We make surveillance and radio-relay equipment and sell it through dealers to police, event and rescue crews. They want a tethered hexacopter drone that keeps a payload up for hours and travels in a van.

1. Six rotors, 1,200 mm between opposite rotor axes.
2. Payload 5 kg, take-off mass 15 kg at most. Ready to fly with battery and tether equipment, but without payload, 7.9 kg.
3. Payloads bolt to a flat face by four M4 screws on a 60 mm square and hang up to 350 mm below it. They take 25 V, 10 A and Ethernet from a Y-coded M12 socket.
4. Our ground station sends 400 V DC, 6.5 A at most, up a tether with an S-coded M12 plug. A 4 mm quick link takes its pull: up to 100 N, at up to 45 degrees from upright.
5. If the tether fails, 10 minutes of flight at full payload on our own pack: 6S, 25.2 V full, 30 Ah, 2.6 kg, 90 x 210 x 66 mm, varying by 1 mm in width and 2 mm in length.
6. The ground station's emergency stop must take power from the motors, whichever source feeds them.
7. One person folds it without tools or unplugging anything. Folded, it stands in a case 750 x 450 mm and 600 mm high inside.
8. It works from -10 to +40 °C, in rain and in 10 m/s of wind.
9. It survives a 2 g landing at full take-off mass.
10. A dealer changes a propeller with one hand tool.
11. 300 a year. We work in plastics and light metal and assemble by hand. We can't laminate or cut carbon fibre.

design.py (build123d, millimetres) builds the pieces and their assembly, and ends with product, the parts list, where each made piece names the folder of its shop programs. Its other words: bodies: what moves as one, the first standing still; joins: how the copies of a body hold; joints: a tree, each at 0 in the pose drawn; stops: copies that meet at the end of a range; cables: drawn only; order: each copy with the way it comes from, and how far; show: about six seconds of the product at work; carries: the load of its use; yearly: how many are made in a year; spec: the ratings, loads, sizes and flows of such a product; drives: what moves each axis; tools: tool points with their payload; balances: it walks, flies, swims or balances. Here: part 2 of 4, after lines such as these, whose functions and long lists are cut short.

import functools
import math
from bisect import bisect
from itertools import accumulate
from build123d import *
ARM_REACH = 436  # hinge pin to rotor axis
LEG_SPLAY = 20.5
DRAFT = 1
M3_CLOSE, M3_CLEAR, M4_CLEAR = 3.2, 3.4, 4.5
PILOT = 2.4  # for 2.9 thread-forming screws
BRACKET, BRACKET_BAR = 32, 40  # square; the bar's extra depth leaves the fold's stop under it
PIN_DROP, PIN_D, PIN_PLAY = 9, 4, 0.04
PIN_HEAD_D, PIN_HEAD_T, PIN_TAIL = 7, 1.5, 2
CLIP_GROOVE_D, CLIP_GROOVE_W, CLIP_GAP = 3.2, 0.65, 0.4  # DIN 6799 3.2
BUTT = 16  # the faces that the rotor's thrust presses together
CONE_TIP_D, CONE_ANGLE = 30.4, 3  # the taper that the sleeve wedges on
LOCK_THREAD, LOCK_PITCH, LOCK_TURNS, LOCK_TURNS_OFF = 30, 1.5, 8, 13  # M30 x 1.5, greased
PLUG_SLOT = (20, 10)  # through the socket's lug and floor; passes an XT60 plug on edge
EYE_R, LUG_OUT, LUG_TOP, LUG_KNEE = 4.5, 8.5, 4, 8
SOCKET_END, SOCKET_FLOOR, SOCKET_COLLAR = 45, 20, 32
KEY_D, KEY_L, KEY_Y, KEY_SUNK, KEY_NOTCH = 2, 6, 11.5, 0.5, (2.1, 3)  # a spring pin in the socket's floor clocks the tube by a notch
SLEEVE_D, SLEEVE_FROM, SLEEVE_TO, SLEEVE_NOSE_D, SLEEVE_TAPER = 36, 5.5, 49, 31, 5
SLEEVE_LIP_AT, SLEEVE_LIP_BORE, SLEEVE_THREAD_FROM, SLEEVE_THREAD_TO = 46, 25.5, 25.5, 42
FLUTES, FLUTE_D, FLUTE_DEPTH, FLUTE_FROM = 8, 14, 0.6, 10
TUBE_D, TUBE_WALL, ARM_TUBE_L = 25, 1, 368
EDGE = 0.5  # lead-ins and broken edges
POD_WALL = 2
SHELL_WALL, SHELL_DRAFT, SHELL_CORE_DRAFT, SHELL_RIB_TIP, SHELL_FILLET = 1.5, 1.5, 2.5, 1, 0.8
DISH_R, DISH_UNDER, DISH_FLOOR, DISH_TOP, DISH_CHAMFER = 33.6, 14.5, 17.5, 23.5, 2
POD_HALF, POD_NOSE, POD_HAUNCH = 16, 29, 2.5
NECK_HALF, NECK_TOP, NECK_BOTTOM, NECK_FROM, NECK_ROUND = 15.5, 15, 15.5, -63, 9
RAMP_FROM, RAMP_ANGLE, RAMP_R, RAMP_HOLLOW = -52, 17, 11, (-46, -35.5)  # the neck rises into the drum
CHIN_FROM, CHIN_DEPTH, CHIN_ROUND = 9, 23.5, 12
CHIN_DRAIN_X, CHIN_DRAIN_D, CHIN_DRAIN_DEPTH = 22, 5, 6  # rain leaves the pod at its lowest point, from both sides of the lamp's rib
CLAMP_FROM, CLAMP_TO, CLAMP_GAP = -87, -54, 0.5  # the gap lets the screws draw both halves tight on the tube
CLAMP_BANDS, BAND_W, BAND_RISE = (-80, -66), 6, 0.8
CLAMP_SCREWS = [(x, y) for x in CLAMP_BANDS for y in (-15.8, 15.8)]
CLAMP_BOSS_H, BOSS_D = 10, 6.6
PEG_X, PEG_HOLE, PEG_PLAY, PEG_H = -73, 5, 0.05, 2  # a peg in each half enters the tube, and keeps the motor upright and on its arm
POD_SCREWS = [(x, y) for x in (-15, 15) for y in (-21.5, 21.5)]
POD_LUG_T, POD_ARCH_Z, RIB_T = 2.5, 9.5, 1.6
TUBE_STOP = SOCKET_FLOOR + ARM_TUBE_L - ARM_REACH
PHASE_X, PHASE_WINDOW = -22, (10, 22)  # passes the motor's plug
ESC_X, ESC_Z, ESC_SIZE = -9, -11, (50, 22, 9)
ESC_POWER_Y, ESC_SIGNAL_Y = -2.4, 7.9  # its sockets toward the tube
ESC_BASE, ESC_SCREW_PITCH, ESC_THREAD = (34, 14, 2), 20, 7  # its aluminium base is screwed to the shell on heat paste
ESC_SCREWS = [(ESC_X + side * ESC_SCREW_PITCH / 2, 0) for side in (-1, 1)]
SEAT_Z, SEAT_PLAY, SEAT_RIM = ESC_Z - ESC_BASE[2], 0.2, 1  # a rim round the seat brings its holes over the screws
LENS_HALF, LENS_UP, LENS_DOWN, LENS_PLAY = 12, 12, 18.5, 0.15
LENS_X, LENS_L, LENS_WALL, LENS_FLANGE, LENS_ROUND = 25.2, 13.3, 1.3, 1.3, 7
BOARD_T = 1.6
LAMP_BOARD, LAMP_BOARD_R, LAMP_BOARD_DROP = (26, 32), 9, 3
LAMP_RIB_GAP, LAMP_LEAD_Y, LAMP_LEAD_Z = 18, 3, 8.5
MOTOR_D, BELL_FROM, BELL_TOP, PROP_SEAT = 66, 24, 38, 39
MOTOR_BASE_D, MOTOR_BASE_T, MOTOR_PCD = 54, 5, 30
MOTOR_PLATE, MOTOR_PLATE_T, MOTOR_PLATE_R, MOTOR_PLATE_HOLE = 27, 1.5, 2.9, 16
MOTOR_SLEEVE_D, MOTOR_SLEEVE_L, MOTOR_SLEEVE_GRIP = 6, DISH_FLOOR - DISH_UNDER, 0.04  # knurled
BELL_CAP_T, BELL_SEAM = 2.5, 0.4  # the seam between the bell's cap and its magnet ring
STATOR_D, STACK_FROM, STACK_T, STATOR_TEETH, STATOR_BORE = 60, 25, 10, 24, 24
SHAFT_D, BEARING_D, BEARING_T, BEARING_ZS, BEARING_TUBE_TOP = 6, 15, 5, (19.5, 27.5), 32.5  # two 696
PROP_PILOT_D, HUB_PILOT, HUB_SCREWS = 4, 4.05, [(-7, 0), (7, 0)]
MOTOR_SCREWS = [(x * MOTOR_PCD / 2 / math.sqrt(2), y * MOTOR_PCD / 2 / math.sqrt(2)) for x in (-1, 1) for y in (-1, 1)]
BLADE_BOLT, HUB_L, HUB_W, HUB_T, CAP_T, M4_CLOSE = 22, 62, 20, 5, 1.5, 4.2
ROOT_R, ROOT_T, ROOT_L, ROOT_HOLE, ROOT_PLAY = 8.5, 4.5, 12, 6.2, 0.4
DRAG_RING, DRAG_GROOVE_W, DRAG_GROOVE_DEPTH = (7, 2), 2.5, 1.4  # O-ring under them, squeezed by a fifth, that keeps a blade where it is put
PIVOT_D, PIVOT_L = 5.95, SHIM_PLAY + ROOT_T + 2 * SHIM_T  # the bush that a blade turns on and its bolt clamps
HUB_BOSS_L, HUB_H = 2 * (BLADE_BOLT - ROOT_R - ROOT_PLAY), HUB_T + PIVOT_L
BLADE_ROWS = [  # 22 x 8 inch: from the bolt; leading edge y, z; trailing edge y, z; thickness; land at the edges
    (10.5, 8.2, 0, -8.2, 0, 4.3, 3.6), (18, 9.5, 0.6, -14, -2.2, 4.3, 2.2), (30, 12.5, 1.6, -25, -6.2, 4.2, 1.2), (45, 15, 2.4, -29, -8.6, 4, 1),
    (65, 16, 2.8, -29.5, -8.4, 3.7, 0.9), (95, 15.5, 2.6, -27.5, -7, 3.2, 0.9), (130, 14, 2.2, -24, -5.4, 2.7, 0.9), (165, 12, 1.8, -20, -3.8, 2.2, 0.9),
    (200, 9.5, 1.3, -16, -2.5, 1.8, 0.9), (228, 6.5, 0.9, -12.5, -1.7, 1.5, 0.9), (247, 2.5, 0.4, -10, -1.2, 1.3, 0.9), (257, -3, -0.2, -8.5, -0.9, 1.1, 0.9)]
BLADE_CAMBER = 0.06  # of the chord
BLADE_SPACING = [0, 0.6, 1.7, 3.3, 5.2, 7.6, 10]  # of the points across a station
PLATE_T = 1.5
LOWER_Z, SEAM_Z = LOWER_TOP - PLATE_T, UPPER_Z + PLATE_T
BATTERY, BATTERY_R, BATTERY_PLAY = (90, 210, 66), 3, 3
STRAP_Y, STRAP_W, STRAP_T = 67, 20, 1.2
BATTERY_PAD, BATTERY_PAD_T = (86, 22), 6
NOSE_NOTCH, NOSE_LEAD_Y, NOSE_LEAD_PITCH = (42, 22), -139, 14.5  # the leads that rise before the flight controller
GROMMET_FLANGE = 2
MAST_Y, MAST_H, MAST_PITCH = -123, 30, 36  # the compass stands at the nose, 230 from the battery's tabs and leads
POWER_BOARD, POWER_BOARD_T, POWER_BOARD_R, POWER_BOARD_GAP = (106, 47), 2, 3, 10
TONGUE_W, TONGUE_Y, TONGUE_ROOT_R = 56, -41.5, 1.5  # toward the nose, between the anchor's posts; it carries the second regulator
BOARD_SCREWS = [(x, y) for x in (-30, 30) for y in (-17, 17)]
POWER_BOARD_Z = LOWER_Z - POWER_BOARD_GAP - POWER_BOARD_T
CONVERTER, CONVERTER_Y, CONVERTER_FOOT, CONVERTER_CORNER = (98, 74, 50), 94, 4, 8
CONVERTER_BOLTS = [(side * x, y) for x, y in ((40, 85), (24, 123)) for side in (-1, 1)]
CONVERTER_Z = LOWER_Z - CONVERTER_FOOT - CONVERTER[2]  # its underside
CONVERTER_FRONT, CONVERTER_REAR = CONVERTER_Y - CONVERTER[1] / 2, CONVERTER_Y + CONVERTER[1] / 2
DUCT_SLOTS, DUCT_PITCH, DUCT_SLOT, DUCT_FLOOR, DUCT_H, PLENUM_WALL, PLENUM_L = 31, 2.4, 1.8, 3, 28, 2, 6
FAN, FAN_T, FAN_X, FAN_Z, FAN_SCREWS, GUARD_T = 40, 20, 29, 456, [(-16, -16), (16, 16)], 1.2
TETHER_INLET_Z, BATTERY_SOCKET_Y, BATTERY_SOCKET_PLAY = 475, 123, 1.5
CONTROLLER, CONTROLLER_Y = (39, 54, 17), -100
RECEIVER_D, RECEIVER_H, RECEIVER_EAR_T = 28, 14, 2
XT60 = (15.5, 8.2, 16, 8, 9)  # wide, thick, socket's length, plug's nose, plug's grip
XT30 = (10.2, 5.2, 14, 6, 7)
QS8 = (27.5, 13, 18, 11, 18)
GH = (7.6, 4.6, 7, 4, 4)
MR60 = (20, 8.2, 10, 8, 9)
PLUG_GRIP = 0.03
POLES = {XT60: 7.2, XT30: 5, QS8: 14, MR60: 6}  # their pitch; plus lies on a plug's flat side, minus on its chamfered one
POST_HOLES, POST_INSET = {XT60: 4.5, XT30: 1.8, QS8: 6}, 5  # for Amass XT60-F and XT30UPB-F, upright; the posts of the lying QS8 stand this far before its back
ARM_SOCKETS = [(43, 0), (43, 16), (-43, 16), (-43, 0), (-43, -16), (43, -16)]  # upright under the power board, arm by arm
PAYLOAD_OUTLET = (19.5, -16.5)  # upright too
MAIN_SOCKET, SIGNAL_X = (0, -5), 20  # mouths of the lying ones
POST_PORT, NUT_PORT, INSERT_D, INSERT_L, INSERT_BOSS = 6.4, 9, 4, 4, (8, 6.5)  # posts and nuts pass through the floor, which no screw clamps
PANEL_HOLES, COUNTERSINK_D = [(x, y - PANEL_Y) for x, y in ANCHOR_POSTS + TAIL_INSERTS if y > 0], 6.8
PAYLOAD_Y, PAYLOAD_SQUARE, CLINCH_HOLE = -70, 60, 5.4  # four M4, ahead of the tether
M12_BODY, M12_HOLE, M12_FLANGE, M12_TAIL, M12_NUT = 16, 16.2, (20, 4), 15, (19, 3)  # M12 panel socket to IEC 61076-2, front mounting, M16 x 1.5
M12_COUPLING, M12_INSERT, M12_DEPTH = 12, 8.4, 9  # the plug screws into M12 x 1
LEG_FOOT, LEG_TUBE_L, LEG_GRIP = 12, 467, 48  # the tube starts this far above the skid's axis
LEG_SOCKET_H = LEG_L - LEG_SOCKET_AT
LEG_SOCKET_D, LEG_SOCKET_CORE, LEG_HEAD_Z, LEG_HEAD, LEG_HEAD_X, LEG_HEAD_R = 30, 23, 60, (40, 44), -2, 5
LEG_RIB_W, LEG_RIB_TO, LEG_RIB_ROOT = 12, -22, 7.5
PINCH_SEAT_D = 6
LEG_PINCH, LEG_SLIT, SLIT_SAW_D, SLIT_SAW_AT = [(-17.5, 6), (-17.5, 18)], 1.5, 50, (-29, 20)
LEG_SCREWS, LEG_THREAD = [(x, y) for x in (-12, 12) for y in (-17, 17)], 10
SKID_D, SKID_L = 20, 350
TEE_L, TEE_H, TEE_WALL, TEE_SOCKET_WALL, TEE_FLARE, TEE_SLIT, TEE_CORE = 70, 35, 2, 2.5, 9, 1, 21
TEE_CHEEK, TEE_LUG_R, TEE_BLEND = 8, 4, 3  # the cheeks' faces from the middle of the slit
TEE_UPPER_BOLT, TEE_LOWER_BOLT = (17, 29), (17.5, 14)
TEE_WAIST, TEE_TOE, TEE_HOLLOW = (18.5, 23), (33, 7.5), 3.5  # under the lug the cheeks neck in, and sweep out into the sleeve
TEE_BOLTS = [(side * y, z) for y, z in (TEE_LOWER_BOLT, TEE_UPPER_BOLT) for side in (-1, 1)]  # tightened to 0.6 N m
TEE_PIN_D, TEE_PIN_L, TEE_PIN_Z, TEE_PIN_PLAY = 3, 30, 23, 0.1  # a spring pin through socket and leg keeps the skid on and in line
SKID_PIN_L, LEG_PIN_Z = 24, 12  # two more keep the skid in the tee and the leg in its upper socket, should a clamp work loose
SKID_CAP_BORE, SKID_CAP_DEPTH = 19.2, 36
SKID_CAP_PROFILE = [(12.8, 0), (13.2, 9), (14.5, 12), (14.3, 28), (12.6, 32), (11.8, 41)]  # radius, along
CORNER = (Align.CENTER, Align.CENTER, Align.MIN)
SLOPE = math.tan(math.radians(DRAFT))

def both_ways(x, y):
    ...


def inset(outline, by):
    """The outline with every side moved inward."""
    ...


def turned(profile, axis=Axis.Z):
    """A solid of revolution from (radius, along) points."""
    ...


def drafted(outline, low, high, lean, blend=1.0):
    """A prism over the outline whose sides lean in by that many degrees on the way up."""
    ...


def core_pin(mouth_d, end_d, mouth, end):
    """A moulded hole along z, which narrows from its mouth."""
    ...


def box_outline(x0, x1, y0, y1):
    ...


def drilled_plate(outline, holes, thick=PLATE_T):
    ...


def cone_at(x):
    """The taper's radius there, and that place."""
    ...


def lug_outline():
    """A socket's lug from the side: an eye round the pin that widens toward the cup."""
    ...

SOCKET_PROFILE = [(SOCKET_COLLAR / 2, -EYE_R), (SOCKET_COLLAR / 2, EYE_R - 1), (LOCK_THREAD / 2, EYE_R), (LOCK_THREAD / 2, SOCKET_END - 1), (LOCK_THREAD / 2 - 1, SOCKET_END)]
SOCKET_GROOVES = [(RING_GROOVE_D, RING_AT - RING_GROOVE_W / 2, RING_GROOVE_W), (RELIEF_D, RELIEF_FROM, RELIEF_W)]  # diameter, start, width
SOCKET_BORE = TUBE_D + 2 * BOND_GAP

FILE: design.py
def make_arm_socket():
    lug = lug_outline()
    with BuildPart() as socket:
        with BuildSketch(Plane.XZ):
            add(lug)
        extrude(amount=LUG_OUT, both=True)
        with Locations((BUTT, 0)):
            Box(SOCKET_END - BUTT, SOCKET_COLLAR, SOCKET_COLLAR, align=(Align.MIN, Align.CENTER, Align.CENTER))
        add(turned([(0, -EYE_R), *SOCKET_PROFILE, (0, SOCKET_END)], Axis.X), mode=Mode.INTERSECT)
        bore = SOCKET_BORE / 2
        add(turned([(0, SOCKET_FLOOR), (bore, SOCKET_FLOOR), (bore, SOCKET_END - EDGE), (bore + EDGE, SOCKET_END), (0, SOCKET_END)], Axis.X), mode=Mode.SUBTRACT)
        with BuildSketch(Plane.YZ.offset(SOCKET_FLOOR)):  # leaves the lug a channel, whose web takes the washers' squeeze
            SlotOverall(*PLUG_SLOT, rotation=90)
            with Locations((KEY_Y, 0)):
                Circle(KEY_D / 2)
        extrude(amount=-SOCKET_FLOOR - EYE_R, mode=Mode.SUBTRACT)
        for d, start, width in SOCKET_GROOVES:
            with BuildSketch(Plane.YZ.offset(start)):
                Circle(SOCKET_COLLAR / 2)
                Circle(d / 2, mode=Mode.SUBTRACT)
            extrude(amount=width, mode=Mode.SUBTRACT)
        with Locations(Plane((0, 0, -PIN_DROP), z_dir=(0, 1, 0))):
            Cylinder(WRAPPED_BUSH_OD / 2, BRACKET, mode=Mode.SUBTRACT)  # H7 for the bushes
    return socket.part


SLEEVE_OUTSIDE = [(SLEEVE_D / 2 - EDGE, SLEEVE_FROM), (SLEEVE_D / 2, SLEEVE_FROM + EDGE), (SLEEVE_D / 2, SLEEVE_TO - SLEEVE_TAPER), (SLEEVE_NOSE_D / 2, SLEEVE_TO)]
SLEEVE_MOUTH = [cone_at(BUTT), cone_at(SLEEVE_FROM + EDGE), (cone_at(SLEEVE_FROM + EDGE)[0] + EDGE, SLEEVE_FROM)]


def make_lock_sleeve():
    """It runs on the socket's thread, which drives its tapered mouth onto the bracket's cone."""
    bore = CONE_TIP_D / 2
    inside = [(SLEEVE_LIP_BORE / 2, SLEEVE_TO), (SLEEVE_LIP_BORE / 2, SLEEVE_LIP_AT), (bore, SLEEVE_LIP_AT), (bore, SLEEVE_THREAD_TO), (LOCK_THREAD / 2, SLEEVE_THREAD_TO),
              (LOCK_THREAD / 2, SLEEVE_THREAD_FROM), (bore, SLEEVE_THREAD_FROM), *SLEEVE_MOUTH]
    with BuildPart() as sleeve:
        add(turned(SLEEVE_OUTSIDE + inside, Axis.X))
        with BuildSketch(Plane.YZ.offset(FLUTE_FROM)):
            with PolarLocations((SLEEVE_D + FLUTE_D) / 2 - FLUTE_DEPTH, FLUTES, 180 / FLUTES):
                Circle(FLUTE_D / 2)
        extrude(amount=SLEEVE_TO, mode=Mode.SUBTRACT)
    return sleeve.part


PIN_L = BRACKET + CLIP_GAP + CLIP_GROOVE_W + PIN_TAIL


def make_hinge_pin():
    shank, groove = (PIN_D - PIN_PLAY) / 2, BRACKET + CLIP_GAP
    return turned([(0, -PIN_HEAD_T), (PIN_HEAD_D / 2, -PIN_HEAD_T), (PIN_HEAD_D / 2, 0), (shank, 0), (shank, groove), (CLIP_GROOVE_D / 2, groove), (CLIP_GROOVE_D / 2, groove + CLIP_GROOVE_W),
                   (shank, groove + CLIP_GROOVE_W), (shank, PIN_L - EDGE), (shank - EDGE, PIN_L), (0, PIN_L)])


# ---------------------------------------------------------------- Pod
def loaf(x0, x1, half, height, round_, draft=DRAFT):
    """A drafted block with rounded top edges; a negative height hangs it under the seam."""
    way, past = math.copysign(1, height), 1
    with BuildPart() as block:
        with BuildSketch(Plane.XY.offset(-way * past)):
            with Locations(((x0 + x1) / 2, 0)):
                RectangleRounded(x1 - x0, 2 * half, round_ + 2)
        extrude(amount=height + way * past, taper=draft)
        fillet(block.edges().group_by(Axis.Z)[-1 if way > 0 else 0], round_)
    return block.part


def chin(wall, draft):
    """The deeper end of the pod's lower half, round the lamp."""
    half, depth, nose, back = POD_HALF - wall, CHIN_DEPTH - wall, POD_NOSE - wall, CHIN_FROM + wall
    lean = depth * math.tan(math.radians(draft))
    with BuildPart() as body:
        with BuildSketch(Plane.YZ) as section:
            Polygon((-half, 1), (lean - half, -depth), (half - lean, -depth), (half, 1), align=None)
            fillet(section.vertices().group_by(Axis.Y)[0], CHIN_ROUND - wall)
        extrude(amount=POD_NOSE + 1)
        with BuildSketch(Plane.XZ) as side:
            Polygon((back, 1), (back + 0.5, wall / 2 - 13), (CHIN_FROM + 10 + wall / 2, -depth - 0.3), (nose - lean, -depth - 0.3), (nose, 1), align=None)
            fillet(side.vertices().filter_by(lambda v: v.Y < 0 and v.X < nose - 2), 6)
        extrude(amount=POD_HALF + 1, both=True, mode=Mode.INTERSECT)
    return body.part


def egg(grow=0.0):
    """The lamp's outline, widest at the pod's seam."""
    with BuildSketch() as outline:
        with BuildLine():
            EllipticalCenterArc((0, 0), LENS_HALF + grow, LENS_UP + grow, start_angle=0, arc_size=180)
            EllipticalCenterArc((0, 0), LENS_HALF + grow, LENS_DOWN + grow, start_angle=180, arc_size=180)
        make_face()
    return outline.sketch


def pod_drum(top):
    return turned([(0, -1), (DISH_R, -1), (DISH_R - (top + 1) * SLOPE, top), (0, top)])


def pod_rib(x, way, height, gap, tip=RIB_T - 0.4, root=RIB_T):
    """A cross rib in one half, drafted toward the seam, with a gap down its middle."""
    with BuildPart() as rib:
        with BuildSketch(Plane.XZ):
            Polygon((x - tip / 2, 0), (x + tip / 2, 0), (x + root / 2, way * height), (x - root / 2, way * height), align=None)
        extrude(amount=POD_HALF, both=True)
        with BuildSketch(Plane.YZ.offset(x)):
            Ellipse(gap / 2, height - 4.5)
        extrude(amount=RIB_T, both=True, mode=Mode.SUBTRACT)
    return rib.part


def cast_hole(depth):
    """A screw's hole down through the lower half, narrowest under the head."""
    return core_pin(M3_CLOSE + 2 * depth * math.tan(math.radians(SHELL_CORE_DRAFT)), M3_CLOSE, 0, -depth)


def pod_clamp(way):
    """The half shell that grips the tube, with its two bands and four screw bosses; the screws' heads bear on the casting, and they cut their thread in the upper ones."""
    radius, outline = TUBE_D / 2 + POD_WALL, []
    for x in CLAMP_BANDS:
        outline += [(radius, x - BAND_W / 2 - 0.3), (radius + BAND_RISE, x - BAND_W / 2), (radius + BAND_RISE, x + BAND_W / 2), (radius, x + BAND_W / 2 + 0.3)]
    lean = CLAMP_BOSS_H * math.tan(math.radians(SHELL_DRAFT)) / 2
    boss = turned([(0, 0), (BOSS_D / 2 + lean, 0), (BOSS_D / 2 - lean, way * CLAMP_BOSS_H), (0, way * CLAMP_BOSS_H)])
    hole = core_pin(PILOT + 0.1, PILOT - 0.1, 0, CLAMP_BOSS_H) if way > 0 else cast_hole(CLAMP_BOSS_H)
    with BuildPart() as clamp:
        add(turned([(0, CLAMP_FROM), (radius - EDGE, CLAMP_FROM), (radius, CLAMP_FROM + EDGE), *outline, (radius, CLAMP_TO), (0, CLAMP_TO)], Axis.X))
        with Locations(*CLAMP_SCREWS):
            add(boss)
            add(hole, mode=Mode.SUBTRACT)
    return clamp.part


def pod_openings():
    """What both halves leave free: the tube's seat but for its pegs, the gap that lets the clamp close, the lamp's window."""
    window, bore = egg(LENS_PLAY), TUBE_D / 2
    with BuildPart() as lamp:
        extrude(Plane.YZ.offset(POD_NOSE - POD_WALL - 1.5) * window, amount=8)
    with BuildPart() as gap:
        with Locations((CLAMP_FROM - 1, 0)):
            Box(TUBE_STOP - CLAMP_FROM - 3, 3 * TUBE_D, CLAMP_GAP, align=(Align.MIN, Align.CENTER, Align.CENTER))
    radius, tip = (PEG_HOLE - PEG_PLAY) / 2, bore - PEG_H
    peg = turned([(0, tip), (radius - EDGE, tip), (radius - 0.02, tip + EDGE), (radius, bore + 1), (0, bore + 1)])
    with BuildPart() as seat:
        add(turned([(0, CLAMP_FROM), (bore + EDGE, CLAMP_FROM), (bore, CLAMP_FROM + EDGE), (bore, TUBE_STOP), (0, TUBE_STOP)], Axis.X))
        with Locations(*[Location((PEG_X, 0, 0), (turn, 0, 0)) for turn in (0, 180)]):
            add(peg, mode=Mode.SUBTRACT)
    return [seat.part, lamp.part, gap.part]


LAMP_RIB_X = LENS_X - BOARD_T - RIB_T / 2 - 0.1


def pod_top_neck(wall=0):
    return loaf(NECK_FROM + wall, -10, NECK_HALF - wall, NECK_TOP - wall, NECK_ROUND - wall)


def pod_ramp(wall=0):
    """The round-backed ramp from the neck up to the drum; with a wall, the hollow under it."""
    start, end = RAMP_HOLLOW if wall else (RAMP_FROM - 2, -DISH_R + 8)
    bounds = drafted(box_outline(start, end, -NECK_HALF, NECK_HALF), 2, DISH_TOP, DRAFT)
    with BuildPart() as ramp:
        with Locations(Location((RAMP_FROM, 0, NECK_TOP), (0, 90 - RAMP_ANGLE, 0)) * Pos(RAMP_R, 0)):
            Cylinder(RAMP_R - wall, 2 * DISH_R)
        add(bounds, mode=Mode.INTERSECT)
    return ramp.part


def make_pod_top():
    with BuildPart() as tub:
        with BuildSketch(Plane.YZ):
            top, lean = DISH_UNDER + DISH_CHAMFER + 1, (DISH_UNDER - POD_HAUNCH) * SLOPE
            flank = [(POD_HALF, -2), (POD_HALF + lean, DISH_UNDER - POD_HAUNCH), (POD_HALF + lean + POD_HAUNCH, DISH_UNDER + 0.1), (POD_HALF + lean + POD_HAUNCH, top)]
            Polygon(*flank, *[(-y, z) for y, z in reversed(flank)], align=None)
        extrude(amount=DISH_R + 5, both=True)
        split(bisect_by=Plane((POD_NOSE, 0, 0), z_dir=(-1, 0, SLOPE)))
    with BuildPart() as under_dish:
        add(turned([(0, -1), (DISH_R + 1, -1), (DISH_R + 1, DISH_UNDER + DISH_CHAMFER + 0.5), (DISH_R - DISH_CHAMFER + 0.5, DISH_UNDER), (0, DISH_UNDER)]))
        add(tub.part, mode=Mode.SUBTRACT)
    with BuildPart() as room:
        with BuildSketch(Plane.XY.offset(-1)):
            Circle(DISH_R - POD_WALL - 0.2)
            with Locations((POD_NOSE - POD_WALL, 0)):
                Rectangle(2 * DISH_R, 2 * (POD_HALF - POD_WALL), align=(Align.MAX, Align.CENTER), mode=Mode.INTERSECT)
        extrude(amount=DISH_UNDER + 1, taper=DRAFT)
        add([pod_top_neck(POD_WALL), pod_ramp(POD_WALL)])
        add([pod_rib(TUBE_STOP + RIB_T / 2, 1, NECK_TOP, 21), pod_rib(LAMP_RIB_X, 1, NECK_TOP, LAMP_RIB_GAP)], mode=Mode.SUBTRACT)
    boss = turned([(0, 0), (BOSS_D / 2, 0), (BOSS_D / 2 + 0.3, DISH_UNDER + 1), (0, DISH_UNDER + 1)])
    arch = drafted(box_outline(POD_SCREWS[0][0], -POD_SCREWS[0][0], -RIB_T / 2, RIB_T / 2), POD_ARCH_Z, DISH_UNDER + 1, -DRAFT, 0.3)
    web = drafted(box_outline(-RIB_T / 2, RIB_T / 2, -3.2, 3.2), 0, DISH_UNDER + 1, -0.6, 0.3)
    rim, pilot = DISH_R - POD_WALL - 0.4, core_pin(PILOT + 0.15, PILOT - 0.15, 0, DISH_UNDER + 0.5)
    with BuildPart() as pod:
        add(pod_drum(DISH_TOP))
        add(under_dish.part, mode=Mode.SUBTRACT)
        add([pod_top_neck(), pod_ramp(), pod_clamp(1)])
        with Locations(*POD_SCREWS):
            add(boss)
        with Locations(*[(x, y - math.copysign(3.2, y)) for x, y in POD_SCREWS]):
            add(web)
        with Locations(*[(0, y + math.copysign(1, y)) for x, y in POD_SCREWS if x > 0]):
            add(arch)
        split(bisect_by=Plane.XY)
        add([room.part, *pod_openings()], mode=Mode.SUBTRACT)
        add(turned([(0, DISH_FLOOR), (rim - 0.3, DISH_FLOOR), (rim, DISH_TOP), (0, DISH_TOP)]), mode=Mode.SUBTRACT)
        with Locations(*POD_SCREWS):
            add(pilot, mode=Mode.SUBTRACT)
        with BuildSketch(Plane.XY.offset(DISH_UNDER - 3)):
            Circle(6)  # under the shaft's end
            with Locations(*MOTOR_SCREWS):
                Circle((MOTOR_SLEEVE_D - MOTOR_SLEEVE_GRIP) / 2)
            with Locations((PHASE_X, 0)):
                RectangleRounded(*PHASE_WINDOW, 2)
            with Locations((0, -27.5), (0, 27.5)):
                SlotOverall(12, 3)  # rain drains out of the dish
        extrude(amount=DISH_FLOOR - DISH_UNDER + 4, mode=Mode.SUBTRACT)
    return pod.part


def make_motor_plate():
    with BuildSketch() as outline:
        RectangleRounded(MOTOR_PLATE, MOTOR_PLATE, MOTOR_PLATE_R)
    return drilled_plate(outline.sketch, {M3_CLOSE: MOTOR_SCREWS, MOTOR_PLATE_HOLE: [(0, 0)]}, MOTOR_PLATE_T)


def pod_bottom_body(wall=0):
    draft = SHELL_CORE_DRAFT if wall else SHELL_DRAFT
    with BuildPart() as body:
        add([loaf(NECK_FROM + wall, POD_NOSE - 3 - wall, NECK_HALF - wall, wall - NECK_BOTTOM, NECK_ROUND - wall, draft), chin(wall, draft)])
    return body.part


def controller_seat():
    """The flat pad on the shell's floor that takes the speed controller's heat, with its rim."""
    length, width = (size / 2 + SEAT_PLAY for size in ESC_BASE[:2])
    outline = box_outline(ESC_X - length, ESC_X + length, -width, width)
    with BuildPart() as seat:
        add(drafted(inset(outline, -SHELL_WALL - 0.3), -NECK_BOTTOM, SEAT_Z + SEAT_RIM, 8, 3))
        add(drafted(outline, SEAT_Z, ESC_Z, -10, 2), mode=Mode.SUBTRACT)
    return seat.part


def pod_bottom_casting():
    def rib(face, height, gap, way):
        """Its root lies against that face of the tube or the lamp board."""
        root = SHELL_RIB_TIP + 2 * height * math.tan(math.radians(SHELL_CORE_DRAFT))
        return pod_rib(face + way * (root - 0.4) / 2, -1, height, gap, SHELL_RIB_TIP, root)

    with BuildPart() as room:
        add(pod_bottom_body(SHELL_WALL))
        add([rib(TUBE_STOP, NECK_BOTTOM, 21, 1), rib(LENS_X - BOARD_T - 0.1, CHIN_DEPTH, LAMP_RIB_GAP, -1)], mode=Mode.SUBTRACT)
        fillet(room.edges(Select.NEW).filter_by(lambda e: e.center().Z < -1), SHELL_FILLET)
        add(controller_seat(), mode=Mode.SUBTRACT)
    lug_hole = cast_hole(POD_LUG_T)
    with BuildPart() as pod:
        add([pod_bottom_body(), pod_clamp(-1)])
        with BuildSketch():
            with Locations(*[(x, 0) for x, y in POD_SCREWS if y > 0]):
                SlotCenterToCenter(2 * POD_SCREWS[1][1], BOSS_D + 0.2, rotation=90)
        extrude(amount=-POD_LUG_T, taper=SHELL_CORE_DRAFT)
        split(bisect_by=Plane.XY, keep=Keep.BOTTOM)
        add([room.part, *pod_openings()], mode=Mode.SUBTRACT)
        with Locations(*POD_SCREWS):
            add(lug_hole, mode=Mode.SUBTRACT)
    return pod.part


def make_pod_bottom():
    with BuildPart() as pod:
        add(pod_bottom_casting())
        with Locations(Plane.XY.offset(-NECK_BOTTOM).reverse()), Locations(*ESC_SCREWS):
            CounterSinkHole(M3_CLEAR / 2, COUNTERSINK_D / 2, NECK_BOTTOM + ESC_Z, counter_sink_angle=90)
        with Locations(Plane.XY.offset(-CHIN_DEPTH).reverse()), Locations((CHIN_DRAIN_X, 0)):
            Hole(CHIN_DRAIN_D / 2, CHIN_DRAIN_DEPTH)
    return pod.part


def lens_dome(wall=0):
    with BuildPart() as dome:
        loft([Plane.XY.offset(-1) * egg(-wall), Plane.XY.offset(LENS_L - wall) * egg(-wall - 0.6)], ruled=True)
        fillet(dome.edges().group_by(Axis.Z)[-1], LENS_ROUND - 0.5 - wall)
    return dome.part


def make_lamp_lens():
    flange = egg(LENS_FLANGE)
    with BuildPart() as lens:
        add(lens_dome())
        extrude(flange, amount=LENS_FLANGE, dir=(0, 0, 1))
        split(bisect_by=Plane.XY)
        add(lens_dome(LENS_WALL), mode=Mode.SUBTRACT)
    return lens.part


def make_lamp_board():
    with BuildPart() as board:
        with BuildSketch():
            RectangleRounded(*LAMP_BOARD, LAMP_BOARD_R)
        extrude(amount=BOARD_T)
    return board.part


# ---------------------------------------------------------------- Propeller
def blade_line(row, side, hand):
    """Points across one station, from leading to trailing edge: side 1 the back, -1 the face, 0 midway."""
    x, lead_y, lead_z, trail_y, trail_z, thick, land = row
    points = []
    for share in (0, 0.04, 0.14, 0.3, 0.5, 0.75, 1):
        fullness = 2.6 * math.sqrt(share) * (1 - share)
        camber = 4 * share * (1 - share) * BLADE_CAMBER * (lead_y - trail_y) * (1 - land / thick)
        points.append(Vector(x, hand * (lead_y + (trail_y - lead_y) * share), lead_z + (trail_z - lead_z) * share + camber + side * (land + (thick - land) * fullness) / 2))
    return points


def blade_section(row, hand):
    back, face = blade_line(row, 1, hand), blade_line(row, -1, hand)
    return Face(Wire([Edge.make_spline(back, parameters=BLADE_SPACING), Edge.make_line(back[-1], face[-1]), Edge.make_spline(face, parameters=BLADE_SPACING), Edge.make_line(face[0], back[0])]))


def blade(hand):
    with BuildPart() as body:
        loft([blade_section(row, hand) for row in BLADE_ROWS])
        with BuildSketch():
            Circle(ROOT_R)
            Rectangle(ROOT_L, 2 * ROOT_R, align=(Align.MIN, Align.CENTER))
            Circle(ROOT_HOLE / 2, mode=Mode.SUBTRACT)
        extrude(amount=ROOT_T / 2, both=True)
    return body.part


def make_blade_ccw():
    return blade(1)


def make_blade_cw():
    return blade(-1)


def make_propeller_hub():
    """Carries the blade roots; the ends of its boss stop them when folded."""
    with BuildPart() as hub:
        with BuildSketch():
            SlotOverall(HUB_L, HUB_W)
        extrude(amount=HUB_T)
        Box(HUB_BOSS_L, HUB_W, HUB_H, align=CORNER)
        Hole(HUB_PILOT / 2)
        with Locations(*HUB_SCREWS):
            Hole(M3_CLOSE / 2)
        with GridLocations(2 * BLADE_BOLT, 0, 2, 1):
            Hole(4 / 2)  # M4
        with BuildSketch(Plane.XY.offset(HUB_T)):
            with GridLocations(2 * BLADE_BOLT, 0, 2, 1):
                Circle((sum(DRAG_RING) + DRAG_GROOVE_W) / 2)
                Circle((sum(DRAG_RING) - DRAG_GROOVE_W) / 2, mode=Mode.SUBTRACT)
        extrude(amount=-DRAG_GROOVE_DEPTH, mode=Mode.SUBTRACT)
    return hub.part


def make_blade_bush():
    with BuildPart() as bush:
        Cylinder(PIVOT_D / 2, PIVOT_L, align=CORNER)
        Hole(M4_CLOSE / 2)
    return bush.part


def make_propeller_cap():
    with BuildPart() as cap:
        with BuildSketch():
            SlotOverall(HUB_L, HUB_W)
            with Locations(*HUB_SCREWS):
                Circle(M3_CLEAR / 2, mode=Mode.SUBTRACT)
            with GridLocations(2 * BLADE_BOLT, 0, 2, 1):
                Circle(M4_CLOSE / 2, mode=Mode.SUBTRACT)
        extrude(amount=CAP_T)
    return cap.part


# ---------------------------------------------------------------- Legs
LEG_SEAT = Plane((0, 0, LEG_SOCKET_H), x_dir=(math.cos(math.radians(LEG_SPLAY)), 0, -math.sin(math.radians(LEG_SPLAY))), z_dir=(math.sin(math.radians(LEG_SPLAY)), 0, math.cos(math.radians(LEG_SPLAY))))


def leg_collar_outline():
    with BuildSketch() as outline:
        Circle(LEG_SOCKET_D / 2)
        Rectangle(-LEG_RIB_TO, LEG_RIB_W, align=(Align.MAX, Align.CENTER))
        fillet(outline.vertices().filter_by(lambda v: LEG_RIB_TO + 1 < v.X < 0), LEG_RIB_ROOT)
    return outline.sketch


def make_leg_socket():
    """A slit collar along the leg, under a head that lies flat on the lower plate."""
    collar = leg_collar_outline()
    with BuildPart() as socket:
        extrude(collar, amount=LEG_HEAD_Z, dir=(0, 0, 1))
        with BuildSketch(Plane.XY.offset(LEG_HEAD_Z)):
            with Locations((LEG_HEAD_X, 0)):
                RectangleRounded(*LEG_HEAD, LEG_HEAD_R)
        extrude(amount=30)
        split(bisect_by=LEG_SEAT, keep=Keep.BOTTOM)
        add(turned([(0, 0), (TUBE_D / 2 + EDGE, 0), (TUBE_D / 2, EDGE), (TUBE_D / 2, LEG_GRIP), (LEG_SOCKET_CORE / 2, LEG_GRIP), (LEG_SOCKET_CORE / 2, 100), (0, 100)]), mode=Mode.SUBTRACT)
        with Locations(*[LEG_SEAT.location * Pos(x, y) for x, y in LEG_SCREWS]):
            Cylinder(4 / 2, 2 * LEG_THREAD + 1, mode=Mode.SUBTRACT)  # M4
        with Locations((0, 0, LEG_PIN_Z)):
            Cylinder(TEE_PIN_D / 2, 2 * TUBE_D, rotation=(90, 0, 0), mode=Mode.SUBTRACT)
        with BuildSketch(Plane.XZ):
            with Locations((SLIT_SAW_AT[0], 0)):
                SlotCenterToCenter(2 * SLIT_SAW_AT[1], SLIT_SAW_D, rotation=90)
        extrude(amount=LEG_SLIT / 2, both=True, mode=Mode.SUBTRACT)
        for d, way in ((3, 1), (M3_CLEAR, -1)):  # M3 in one cheek, clear in the other
            with BuildSketch(Plane.XZ):
                with Locations(*LEG_PINCH):
                    Circle(d / 2)
            extrude(amount=way * LEG_RIB_W, mode=Mode.SUBTRACT)
        with BuildSketch(Plane.XZ.offset(-LEG_RIB_W / 2)):
            with Locations(*LEG_PINCH):
                Circle(PINCH_SEAT_D / 2)  # seats for the screw heads
        extrude(amount=-LEG_RIB_W, mode=Mode.SUBTRACT)
    return socket.part


def tee_socket(stock=0.0):
    """The leg's seat in the tee, and the hollow under its shoulder."""
    bore = TUBE_D / 2 - stock
    return turned([(0, 0), (TEE_CORE / 2 - 2, 0), (TEE_CORE / 2, LEG_FOOT), (bore, LEG_FOOT), (bore, TEE_H - EDGE), (TUBE_D / 2 + EDGE, TEE_H), (0, TEE_H)])


def tee_body():
    """Sleeve and socket, and the cheeks fore and aft."""
    outer, leg, (lug_y, lug_z) = SKID_D / 2 + TEE_WALL, TUBE_D / 2 + TEE_SOCKET_WALL, TEE_UPPER_BOLT
    with BuildSketch(Plane.YZ) as cheeks:
        with BuildLine():
            Polyline(TEE_TOE, (TEE_TOE[0], 0), (0, 0), (0, lug_z), (TEE_WAIST[0], lug_z), TEE_WAIST)
            SagittaArc(TEE_WAIST, TEE_TOE, -TEE_HOLLOW)
        make_face()
        with Locations((lug_y / 2, lug_z)):
            SlotCenterToCenter(lug_y, 2 * TEE_LUG_R)
        fillet(cheeks.vertices().filter_by(lambda v: v.X > lug_y and TEE_WAIST[1] < v.Y < lug_z), TEE_LUG_R / 2)
        mirror(about=Plane.YZ)
    with BuildPart() as tee:
        add(turned([(0, 0), (outer - 0.5, 0), (leg, TEE_FLARE), (leg, TEE_H - 1), (leg - 0.8, TEE_H), (0, TEE_H)]))
        add(turned([(0, -TEE_L / 2), (outer - 0.6, -TEE_L / 2), (outer, 0.8 - TEE_L / 2), (outer, TEE_L / 2 - 0.8), (outer - 0.6, TEE_L / 2), (0, TEE_L / 2)]).rotate(Axis.X, 90))
        extrude(cheeks.sketch, amount=TEE_CHEEK, both=True)
        fillet(tee.edges().filter_by(Axis.Z).filter_by(lambda e: abs(abs(e.center().X) - TEE_CHEEK) < 0.01 and abs(e.center().Y) < leg), TEE_BLEND)
    return tee.part


def make_leg_tee():
    """Wraps under the skid and is slit above it; four bolts across the slit clamp leg and skid together."""
    body, socket = tee_body(), tee_socket()
    with BuildPart() as tee:
        add(body)
        add(socket, mode=Mode.SUBTRACT)
        Cylinder(SKID_D / 2, TEE_L, rotation=(90, 0, 0), mode=Mode.SUBTRACT)
        Box(TEE_SLIT, TEE_L, TEE_H, align=CORNER, mode=Mode.SUBTRACT)
        for d, way in ((M3_CLEAR, 1), (3, -1)):  # clear in one cheek, M3 in the other
            with BuildSketch(Plane.YZ):
                with Locations(*TEE_BOLTS):
                    Circle(d / 2)
            extrude(amount=way * TEE_CHEEK, mode=Mode.SUBTRACT)
        with Locations((0, 0, 0), (0, 0, TEE_PIN_Z)):  # skid's pin, leg's pin
            Cylinder(TEE_PIN_D / 2, 2 * TUBE_D, rotation=(0, 90, 0), mode=Mode.SUBTRACT)
    return tee.part


def make_skid_cap():
    with BuildPart() as cap:
        with BuildSketch(Plane.XZ) as section:
            bore = SKID_CAP_BORE / 2
            Polygon((0, SKID_CAP_DEPTH), (bore, SKID_CAP_DEPTH), (bore, 1), (bore + 0.6, 0), *SKID_CAP_PROFILE, (0, SKID_CAP_PROFILE[-1][1]), align=None)
            fillet(section.vertices().filter_by(lambda v: v.X > bore + 1 and v.Y > SKID_CAP_DEPTH), 5)
            fillet(section.vertices().filter_by(lambda v: v.X > bore + 1 and 1 < v.Y < SKID_CAP_DEPTH - 2), 2)
        revolve(axis=Axis.Z)
    return cap.part


def lying_mouth(x, y, size, facing):
    """A socket that lies under the power board and faces the tail (1) or the nose (-1)."""
    return Plane((x, y, POWER_BOARD_Z - size[1] / 2), x_dir=(facing, 0, 0), z_dir=(0, facing, 0)).location


def poles(mouth, size, out=0.0):
    """Plus and minus of a connector, that far out from its mouth."""
    return [(mouth * Pos(side * POLES[size] / 2, 0, out)).position for side in (1, -1)]


def upright_mouth(x, y, size):
    """A socket that hangs under the power board and faces down."""
    return Plane((x, y, POWER_BOARD_Z - size[2]), x_dir=(1 if y > 0 else -1, 0, 0), z_dir=(0, 0, -1)).location


ARM_MOUTHS = [upright_mouth(x, y, XT60) for x, y in ARM_SOCKETS]
MAIN_MOUTH, PAYLOAD_MOUTH = lying_mouth(*MAIN_SOCKET, QS8, 1), upright_mouth(*PAYLOAD_OUTLET, XT30)

SIGNAL_MOUTHS = [*[lying_mouth(side * SIGNAL_X, TONGUE_Y, GH, -1) for side in (-1, 1)],  # the flight controller's two supplies
                 *[lying_mouth(side * SIGNAL_X, POWER_BOARD[1] / 2, GH, 1) for side in (1, -1)]]  # main switch, ground stop
BOARD_POSTS = [(size, [(pole.X, pole.Y) for pole in poles(mouth, size, POST_INSET - size[2])])
               for mouth, size in [(MAIN_MOUTH, QS8), *[(mouth, XT60) for mouth in ARM_MOUTHS], (PAYLOAD_MOUTH, XT30)]]  # plus, minus


def power_board_outline():
    with BuildSketch() as outline:
        Rectangle(*POWER_BOARD)
        Rectangle(TONGUE_W, -TONGUE_Y, align=(Align.CENTER, Align.MAX))
        fillet(outline.vertices().filter_by(lambda v: v.Y > TONGUE_Y + 1 and abs(v.X) < TONGUE_W / 2 + 1), TONGUE_ROOT_R)
        fillet(outline.vertices().filter_by(lambda v: v.Y < TONGUE_Y + 1 or abs(v.X) > POWER_BOARD[0] / 2 - 1), POWER_BOARD_R)
    return outline.sketch


def make_power_board():
    outline = power_board_outline()
    with BuildPart() as board:
        with BuildSketch():
            add(outline)
            with Locations(*BOARD_SCREWS):
                Circle(M3_CLOSE / 2, mode=Mode.SUBTRACT)
            for size, posts in BOARD_POSTS:
                with Locations(*posts):
                    Circle(POST_HOLES[size] / 2, mode=Mode.SUBTRACT)
        extrude(amount=POWER_BOARD_T)
    return board.part


# ---------------------------------------------------------------- Bought parts
def tube(outside, bore, length):
    with BuildPart() as body:
        with BuildSketch():
            Circle(outside / 2)
            Circle(bore / 2, mode=Mode.SUBTRACT)
        extrude(amount=length)
    return body.part


def carbon_tube(d, length):
    return tube(d, d - 2 * TUBE_WALL, length)


def make_arm_tube():
    """Notched for the socket's pin at one end, and drilled for the pod's pegs at the other."""
    with BuildPart() as arm:
        add(carbon_tube(TUBE_D, ARM_TUBE_L))
        Box(KEY_NOTCH[0], TUBE_D, KEY_NOTCH[1], align=(Align.CENTER, Align.MIN, Align.MIN), mode=Mode.SUBTRACT)
        with Locations((0, 0, ARM_REACH + PEG_X - SOCKET_FLOOR)):
            Cylinder(PEG_HOLE / 2, 2 * TUBE_D, rotation=(0, 90, 0), mode=Mode.SUBTRACT)
    return arm.part


def make_leg_tube():
    """Drilled for the tee's pin and, at right angles to it, for the upper socket's."""
    with BuildPart() as leg:
        add(carbon_tube(TUBE_D, LEG_TUBE_L))
        with Locations((0, 0, TEE_PIN_Z - LEG_FOOT)):
            Cylinder((TEE_PIN_D + TEE_PIN_PLAY) / 2, 2 * TUBE_D, rotation=(0, 90, 0), mode=Mode.SUBTRACT)
        with Locations((0, 0, LEG_TUBE_L - LEG_GRIP + LEG_PIN_Z)):
            Cylinder((TEE_PIN_D + TEE_PIN_PLAY) / 2, 2 * TUBE_D, rotation=(90, 0, 0), mode=Mode.SUBTRACT)
    return leg.part


def make_skid_tube():
    """Drilled in the middle for its pin."""
    with BuildPart() as skid:
        add(carbon_tube(SKID_D, SKID_L))
        with Locations((0, 0, SKID_L / 2)):
            Cylinder((TEE_PIN_D + TEE_PIN_PLAY) / 2, 2 * SKID_D, rotation=(0, 90, 0), mode=Mode.SUBTRACT)
    return skid.part


def screw(d, length, head, key):
    """head: its outline from the shank to the axis, as (radius, height); key: across the hexagon socket, or 0 for a cross recess."""
    top = head[-1][1]
    with BuildPart() as body:
        add(turned([(0, -length), (0.38 * d if key else 0.1 * d, -length), (d / 2, (0.12 if key else 0.8) * d - length), *head]))
        with BuildSketch(Plane.XY.offset(top)):
            if key:
                RegularPolygon(key / 2, 6, major_radius=False)
            else:
                Rectangle(d, 0.25 * d)
                Rectangle(0.25 * d, d)
        extrude(amount=-0.35 * d, mode=Mode.SUBTRACT)
    return body.part


def button_screw(d, length):  # ISO 7380
    return screw(d, length, [(d / 2, 0), (0.95 * d, 0), (0.95 * d, 0.1 * d), (0.75 * d, 0.36 * d), (0.42 * d, 0.55 * d), (0, 0.55 * d)], {3: 2, 4: 2.5}[d])


def cap_screw(d, length):  # ISO 4762
    r = {3: 2.75, 4: 3.5}[d]
    return screw(d, length, [(d / 2, 0), (r, 0), (r, 0.9 * d), (r - 0.1 * d, d), (0, d)], {3: 2.5, 4: 3}[d])


def countersunk_screw(length):  # ISO 10642 M3
    return screw(3, length, [(1.5, -1.86), (3.36, 0), (0, 0)], 2)


def tapping_screw(length):  # 2.9, pan head
    return screw(2.9, length, [(1.45, 0), (2.75, 0), (2.75, 1.4), (1.8, 2.4), (0, 2.4)], 0)


def nut(flats, height, thread):
    with BuildPart() as body:
        with BuildSketch():
            RegularPolygon(flats / 2, 6, major_radius=False)
        extrude(amount=height)
        Hole(thread / 2)
    return body.part


def make_pin_clip():  # DIN 6799 3.2
    with BuildPart() as clip:
        with BuildSketch():
            Circle(3.5)
            Circle(CLIP_GROOVE_D / 2, mode=Mode.SUBTRACT)
            Polygon((0, -1.35), (0, 1.35), (1.2, 1.35), (4, 2.2), (4, -2.2), (1.2, -1.35), align=None, mode=Mode.SUBTRACT)
        extrude(amount=0.6)
    return clip.part


WRAPPED_BUSH_BORE = 4  # shaft diameter
WRAPPED_BUSH_OD = 5.5  # housing bore
WRAPPED_BUSH_L = 4  # length
WRAPPED_BUSH_WALL = 0.75  # wall thickness
WRAPPED_BUSH_CH = 0.5  # length of the 20 degree lead-in outside


def make_wrapped_bush_bush():
    lead = WRAPPED_BUSH_CH * math.tan(math.radians(20))
    with BuildPart() as bush:
        Cylinder(WRAPPED_BUSH_OD / 2, WRAPPED_BUSH_L, align=(Align.CENTER, Align.CENTER, Align.MIN))
        chamfer(bush.edges().filter_by(GeomType.CIRCLE), WRAPPED_BUSH_CH, lead, reference=bush.faces().filter_by(GeomType.CYLINDER)[0])
        Cylinder(WRAPPED_BUSH_BORE / 2, 3 * WRAPPED_BUSH_L, mode=Mode.SUBTRACT)
        chamfer(bush.edges().filter_by(GeomType.CIRCLE).filter_by(lambda e: abs(e.radius - WRAPPED_BUSH_BORE / 2) < 0.01), 0.2 * WRAPPED_BUSH_WALL)
        with Locations((0, -WRAPPED_BUSH_OD / 2, 0)):
            Box(0.1 + 0.008 * WRAPPED_BUSH_OD, WRAPPED_BUSH_OD, 3 * WRAPPED_BUSH_L, mode=Mode.SUBTRACT)  # the joint
    return bush.part


def make_clinch_nut():  # M4
    return turned([(2, -0.9), (CLINCH_HOLE / 2, -0.9), (CLINCH_HOLE / 2, 0), (3.95, 0), (3.95, 2), (2, 2)])


def make_tail_insert():  # M3
    return turned([(1.5, -INSERT_L), (INSERT_D / 2, -INSERT_L), (INSERT_D / 2, 0), (1.5, 0)])


def o_ring(bore, cord):
    with BuildPart() as ring:
        Torus((bore + cord) / 2, cord / 2)
    return ring.part


def grommet(hole, bore, panel):
    """The panel's upper face lies on z = 0."""
    flange = hole / 2 + GROMMET_FLANGE
    with BuildPart() as ring:
        with Locations((0, 0, GROMMET_FLANGE / 2), (0, 0, -panel - GROMMET_FLANGE / 2)):
            Cylinder(flange, GROMMET_FLANGE)
        fillet(ring.edges(), 0.4 * GROMMET_FLANGE)
        with Locations((0, 0, -panel / 2)):
            Cylinder(hole / 2, panel)
        Hole(bore / 2)
    return ring.part


def make_motor_base():
    low, high = BEARING_ZS
    with BuildPart() as base:
        with BuildSketch(Plane.XY.offset(DISH_FLOOR)):
            Circle(MOTOR_BASE_D / 2)
            with PolarLocations(MOTOR_BASE_D / 2, 4):
                Circle(9.5, mode=Mode.SUBTRACT)  # open between its four arms
            with Locations(*MOTOR_SCREWS):
                Circle(3 / 2, mode=Mode.SUBTRACT)
        extrude(amount=MOTOR_BASE_T)
        add(turned([(0, DISH_FLOOR), (STATOR_BORE / 2, DISH_FLOOR), (STATOR_BORE / 2, BEARING_TUBE_TOP), (0, BEARING_TUBE_TOP)]))
        seat = BEARING_D / 2
        add(turned([(0, DISH_FLOOR), (seat, DISH_FLOOR), (seat, low + BEARING_T), (seat - 1, low + BEARING_T), (seat - 1, high), (seat, high), (seat, BEARING_TUBE_TOP), (0, BEARING_TUBE_TOP)]), mode=Mode.SUBTRACT)
    return base.part


def make_motor_stator():
    yoke = STATOR_D / 2 - 11
    with BuildPart() as stator:
        with BuildSketch(Plane.XY.offset(STACK_FROM)):
            Circle(STATOR_D / 2)
        extrude(amount=STACK_T)
        add(turned([(yoke, STACK_FROM), (yoke + 1, STACK_FROM - 2), (STATOR_D / 2 - 2.5, STACK_FROM - 2), (STATOR_D / 2 - 1.5, STACK_FROM),
                    (STATOR_D / 2 - 1.5, STACK_FROM + STACK_T + 1.2), (yoke, STACK_FROM + STACK_T + 1.2)]))  # the coils' ends
        with BuildSketch():
            Circle(STATOR_BORE / 2)
            with PolarLocations(yoke + 6, STATOR_TEETH, 180 / STATOR_TEETH):
                Rectangle(13, 1)
        extrude(amount=BELL_TOP, mode=Mode.SUBTRACT)
    return stator.part


def make_motor_bearing():
    bore, outside = SHAFT_D / 2 + 0.02, BEARING_D / 2
    face = [(bore, 0), (bore + 1.2, 0), (bore + 1.2, 0.4), (outside - 1.2, 0.4), (outside - 1.2, 0), (outside, 0)]
    return turned(face + [(r, BEARING_T - z) for r, z in reversed(face)])


def make_motor_bell():
    """The magnet ring, its spoked top, the shaft and the clip under the lower bearing."""
    gap, under, hub, clip, seam = STATOR_D / 2 + 0.3, BELL_TOP - 1.4, BEARING_TUBE_TOP + 0.5, BEARING_ZS[0] - 0.05, BELL_TOP - BELL_CAP_T
    with BuildPart() as bell:
        add(turned([(0, clip - 1.4), (SHAFT_D / 2, clip - 1.4), (SHAFT_D / 2, clip - 0.7), (SHAFT_D / 2 + 1.1, clip - 0.7), (SHAFT_D / 2 + 1.1, clip), (SHAFT_D / 2, clip),
                    (SHAFT_D / 2, hub - 0.45), (SHAFT_D / 2 + 1.1, hub - 0.45), (SHAFT_D / 2 + 1.1, hub), (10.5, hub), (10.5, under), (gap, under), (gap, BELL_FROM), (MOTOR_D / 2, BELL_FROM),
                    (MOTOR_D / 2, seam - BELL_SEAM), (MOTOR_D / 2 - BELL_SEAM, seam), (MOTOR_D / 2, seam + BELL_SEAM),
                    (MOTOR_D / 2, BELL_TOP - 1), (MOTOR_D / 2 - 1, BELL_TOP), (10.5, BELL_TOP), (10, PROP_SEAT), (PROP_PILOT_D / 2, PROP_SEAT),
                    (PROP_PILOT_D / 2, PROP_SEAT + 3.5), (PROP_PILOT_D / 2 - EDGE, PROP_SEAT + 4), (0, PROP_SEAT + 4)]))
        with BuildSketch(Plane.XY.offset(under)):
            with PolarLocations(21.5, 6, 30):
                Trapezoid(19, 12, 68, rotation=90)  # air windows
        extrude(amount=2, mode=Mode.SUBTRACT)
        with Locations(*[(x, y, PROP_SEAT) for x, y in HUB_SCREWS]):
            Cylinder(3 / 2, 11, mode=Mode.SUBTRACT)
    return bell.part


def plug_nose(size, grip=0.0):
    """The keyed part of a plug, below its mouth at z = 0; its chamfered side lies toward -x."""
    wide, thick, _, nose, _ = size
    with BuildPart() as key:
        with BuildSketch() as outline:
            Rectangle(wide - 2 + grip, thick - 1.6 + grip)
            chamfer(outline.vertices().group_by(Axis.X)[0], thick / 5)
        extrude(amount=-nose)
    return key.part


def plug(size):
    with BuildPart() as body:
        with BuildSketch():
            RectangleRounded(*size[:2], size[1] / 6)
        extrude(amount=size[4])
        add(plug_nose(size, PLUG_GRIP))
    return body.part


def plug_socket(size):
    with BuildPart() as body:
        Box(*size[:3], align=(Align.CENTER, Align.CENTER, Align.MAX))
        add(plug_nose(size), mode=Mode.SUBTRACT)
    return body.part


def lying_socket(size):
    """A socket that lies on the power board, with two posts through it."""
    with BuildPart() as body:
        add(plug_socket(size))
        with BuildSketch(Plane.XZ.offset(size[1] / 2)):
            with Locations((0, POST_INSET - size[2])), GridLocations(POLES[size], 0, 2, 1):
                Circle(POST_HOLES[size] / 2 - 0.12)
        extrude(amount=POWER_BOARD_T + 1)
    return body.part


def upright_socket(size):
    """A socket that stands on the power board."""
    with BuildPart() as body:
        add(plug_socket(size))
        with BuildSketch(Plane.XY.offset(-size[2])):
            with GridLocations(POLES[size], 0, 2, 1):
                Circle(POST_HOLES[size] / 2 - 0.12)
        extrude(amount=-POWER_BOARD_T - 1)
    return body.part


def case(size, ports=(), round_=2.0):
    """A unit's housing, standing on z = 0, with the sockets that it has."""
    with BuildPart() as body:
        Box(*size, align=CORNER)
        fillet(body.edges().filter_by(Axis.Z), round_)
        chamfer(body.edges().group_by(Axis.Z)[-1], round_ / 3)
        for place, kind in ports:
            add(place * plug_nose(kind), mode=Mode.SUBTRACT)
    return body.part


PHASE_PORT = Plane((ESC_SIZE[0] / 2 - MR60[2], 0, ESC_SIZE[2] + MR60[1] / 2), x_dir=(0, 1, 0), z_dir=(-1, 0, 0)).location
LAMP_PORT = Location((PHASE_X - ESC_X, LAMP_LEAD_Y, ESC_SIZE[2]), (0, 0, 90))
POWER_PORT, THROTTLE_PORT = (Plane((-ESC_SIZE[0] / 2, y, ESC_SIZE[2] / 2), x_dir=across, z_dir=(-1, 0, 0)).location for y, across in ((ESC_POWER_Y, (0, -1, 0)), (ESC_SIGNAL_Y, (0, 0, 1))))
SIGNAL_PORTS = [Plane((side * CONTROLLER[0] / 2, y, CONTROLLER[2] / 2), x_dir=(0, 0, 1), z_dir=(side, 0, 0)).location for side, y in ((1, 0), (1, 12), (-1, 12), (-1, 0), (-1, 6), (1, 6))]
REAR_PORTS, FRONT_PORTS = ([Plane(((k - (count - 1) / 2) * pitch, facing * CONTROLLER[1] / 2, CONTROLLER[2] / 2), x_dir=(1, 0, 0), z_dir=(0, facing, 0)).location for k in range(count)]
                           for facing, count, pitch in ((1, 4, 8.4), (-1, 3, NOSE_LEAD_PITCH)))  # first supply, payload, modem, second supply; arming button, receiver, radio
CONTROLLER_PORTS = [*SIGNAL_PORTS, *FRONT_PORTS, *REAR_PORTS]


def make_speed_controller():
    body = case(ESC_SIZE, [(LAMP_PORT, GH), (POWER_PORT, XT60), (THROTTLE_PORT, GH)], 1.5)
    with BuildPart() as controller:
        add(body)
        add(PHASE_PORT * plug_socket(MR60))
        with BuildSketch():
            RectangleRounded(*ESC_BASE[:2], 2)
        extrude(amount=-ESC_BASE[2])
        with Locations(Plane.XY.offset(-ESC_BASE[2]).reverse()), GridLocations(ESC_SCREW_PITCH, 0, 2, 1):
            Hole(3 / 2, ESC_THREAD)  # M3
    return controller.part


def make_flight_controller():
    return case(CONTROLLER, [(port, GH) for port in CONTROLLER_PORTS], 3)


def make_satellite_receiver():
    """Two screws through its ears set its heading."""
    with BuildPart() as receiver:
        Cylinder(RECEIVER_D / 2, RECEIVER_H, align=CORNER)
        fillet(receiver.edges().sort_by(Axis.Z)[-1], 4)
        with BuildSketch():
            SlotCenterToCenter(MAST_PITCH, 7)
            with GridLocations(MAST_PITCH, 0, 2, 1):
                Circle(M3_CLOSE / 2, mode=Mode.SUBTRACT)
        extrude(amount=RECEIVER_EAR_T)
    return receiver.part


def make_battery():
    with BuildPart() as pack:
        Box(*BATTERY, align=CORNER)
        fillet(pack.edges(), BATTERY_R)
    return pack.part


def make_battery_strap():
    half, low, high = BATTERY[0] / 2, -PLATE_T, BATTERY_PAD_T + BATTERY[2]
    with BuildPart() as strap:
        for grow, mode in ((STRAP_T, Mode.ADD), (0, Mode.SUBTRACT)):
            with BuildSketch(Plane.XZ) as loop:
                Polygon(*box_outline(-half - grow, half + grow, low - grow, high + grow), align=None)
                fillet(loop.vertices().group_by(Axis.Y)[-1], BATTERY_R + grow)
                fillet(loop.vertices().group_by(Axis.Y)[0], 0.5 + grow)
            extrude(amount=STRAP_W / 2, both=True, mode=mode)
    return strap.part


FAN_SEATS = [Plane((side * FAN_X, CONVERTER_FRONT, FAN_Z), x_dir=(1, 0, 0), z_dir=(0, -1, 0)).location for side in (1, -1)]
BATTERY_MOUTH = Pos(0, BATTERY_SOCKET_Y, LOWER_Z + QS8[2])
TETHER_INLET = Location((0, CONVERTER_REAR, TETHER_INLET_Z), (-90, 0, 0))
CONVERTER_THREAD = 10


def make_tether_converter():
    """Air enters a plenum behind both fans and leaves between the fins at the tail. The tether plugs into its tail and the battery into its lid."""
    lid, fins_from, floor = CONVERTER_Z + CONVERTER[2], CONVERTER_FRONT + PLENUM_WALL + PLENUM_L, CONVERTER_Z + DUCT_FLOOR
    fan_screws, from_corner = [seat * Pos(x, y) for seat in FAN_SEATS for x, y in FAN_SCREWS], (Align.CENTER, Align.MIN, Align.MIN)
    inlet = turned([(0, 0), (8, 0), (8, 2), (6, 2), (6, 11), (4.5, 11), (4.5, 2), (0, 2)])  # M12 x 1, S-coded
    with BuildPart() as converter:
        with Locations((0, CONVERTER_Y, CONVERTER_Z)):
            Box(*CONVERTER, align=CORNER)
        chamfer(converter.edges().filter_by(Axis.Z).group_by(Axis.Y)[-1], CONVERTER_CORNER)
        with Locations((0, CONVERTER_FRONT + PLENUM_WALL, floor)):
            Box(CONVERTER[0] - 2 * PLENUM_WALL, PLENUM_L, FAN - DUCT_FLOOR, align=from_corner, mode=Mode.SUBTRACT)
        with Locations((0, fins_from, floor)), GridLocations(DUCT_PITCH, 0, DUCT_SLOTS, 1):
            Box(DUCT_SLOT, CONVERTER[1], DUCT_H, align=from_corner, mode=Mode.SUBTRACT)
        with Locations(*FAN_SEATS):
            Hole(FAN / 2 - 2.2, PLENUM_WALL)
        with Locations(*fan_screws):
            Cylinder(3, CONVERTER_THREAD + 1, align=(Align.CENTER, Align.CENTER, Align.MAX))
        with Locations(*[(x, y, lid) for x, y in CONVERTER_BOLTS]):
            Cylinder(4, CONVERTER_FOOT, align=CORNER)
        with Locations(*fan_screws, *[Pos(x, y, LOWER_Z) for x, y in CONVERTER_BOLTS]):
            Hole(3 / 2, CONVERTER_THREAD)  # M3
        with Locations((0, BATTERY_SOCKET_Y, lid)):
            Box(*QS8[:2], CONVERTER_FOOT, align=CORNER)
        add([BATTERY_MOUTH * plug_socket(QS8), TETHER_INLET * inlet])
    return converter.part


def make_converter_fan():
    """It blows toward its struts, at z = 0."""
    with BuildPart() as fan:
        with BuildSketch():
            RectangleRounded(FAN, FAN, 3)
            Circle(FAN / 2 - 1.2, mode=Mode.SUBTRACT)
            with Locations(*both_ways(*FAN_SCREWS[1])):
                Circle(M3_CLEAR / 2, mode=Mode.SUBTRACT)
        extrude(amount=FAN_T)
        Cylinder(FAN / 4, FAN_T - 1.5, align=CORNER)
        with PolarLocations(FAN / 2 - 5.5, 3):
            Box(10.5, 2, 2, align=CORNER)  # struts
        with Locations((0, 0, FAN_T / 2 + 1)), PolarLocations(FAN / 3, 7):
            Box(9, 12, 0.8, rotation=(55, 0, 0))  # blades
    return fan.part


def make_fan_guard():
    with BuildPart() as guard:
        with BuildSketch():
            for radius in (FAN / 2 - 2, FAN / 2 - 8, FAN / 2 - 14):
                Circle(radius)
                Circle(radius - GUARD_T, mode=Mode.SUBTRACT)
            for turn in (45, -45):
                Rectangle(2 * math.hypot(*FAN_SCREWS[1]), GUARD_T, rotation=turn)
            with Locations(*both_ways(*FAN_SCREWS[1])):
                Circle(3.2)
                Circle(M3_CLEAR / 2, mode=Mode.SUBTRACT)
        extrude(amount=GUARD_T)
    return guard.part


def make_payload_socket():
    """The seat of its flange lies on z = 0."""
    with BuildPart() as socket:
        Cylinder(M12_FLANGE[0] / 2, M12_FLANGE[1], align=CORNER)
        chamfer(socket.edges().sort_by(Axis.Z)[-1], EDGE)
        Cylinder(M12_BODY / 2, M12_TAIL, align=(Align.CENTER, Align.CENTER, Align.MAX))
        with BuildSketch(Plane.XY.offset(M12_FLANGE[1])):
            Circle(M12_COUPLING / 2)
            Circle(M12_INSERT / 2, mode=Mode.SUBTRACT)
        extrude(amount=-M12_DEPTH, mode=Mode.SUBTRACT)
    return socket.part


PANEL_PUSH_BUTTON_BARREL = 12  # barrel thread, major diameter
PANEL_PUSH_BUTTON_HEAD = 14  # head diameter
PANEL_PUSH_BUTTON_HEAD_H = 1.5  # head height
PANEL_PUSH_BUTTON_BUTTON = 9  # button diameter
PANEL_PUSH_BUTTON_RAISE = 0.3  # how far the button stands above the head
PANEL_PUSH_BUTTON_TRAVEL = 1.5  # button travel
PANEL_PUSH_BUTTON_THREAD_L = 12  # threaded length behind the panel's front
PANEL_PUSH_BUTTON_DEPTH = 18  # depth behind the panel's front, without the tabs
PANEL_PUSH_BUTTON_TABS = [[-2.5, 0], [2.5, 0]]  # tabs' places, x and y
PANEL_PUSH_BUTTON_TAB_L = 5  # tab length
PANEL_PUSH_BUTTON_NUT = 14  # nut across flats
PANEL_PUSH_BUTTON_PANEL = 2  # panel thickness for which the nut is drawn
PANEL_PUSH_BUTTON_RING = []  # diameter of the light ring, on lit sizes
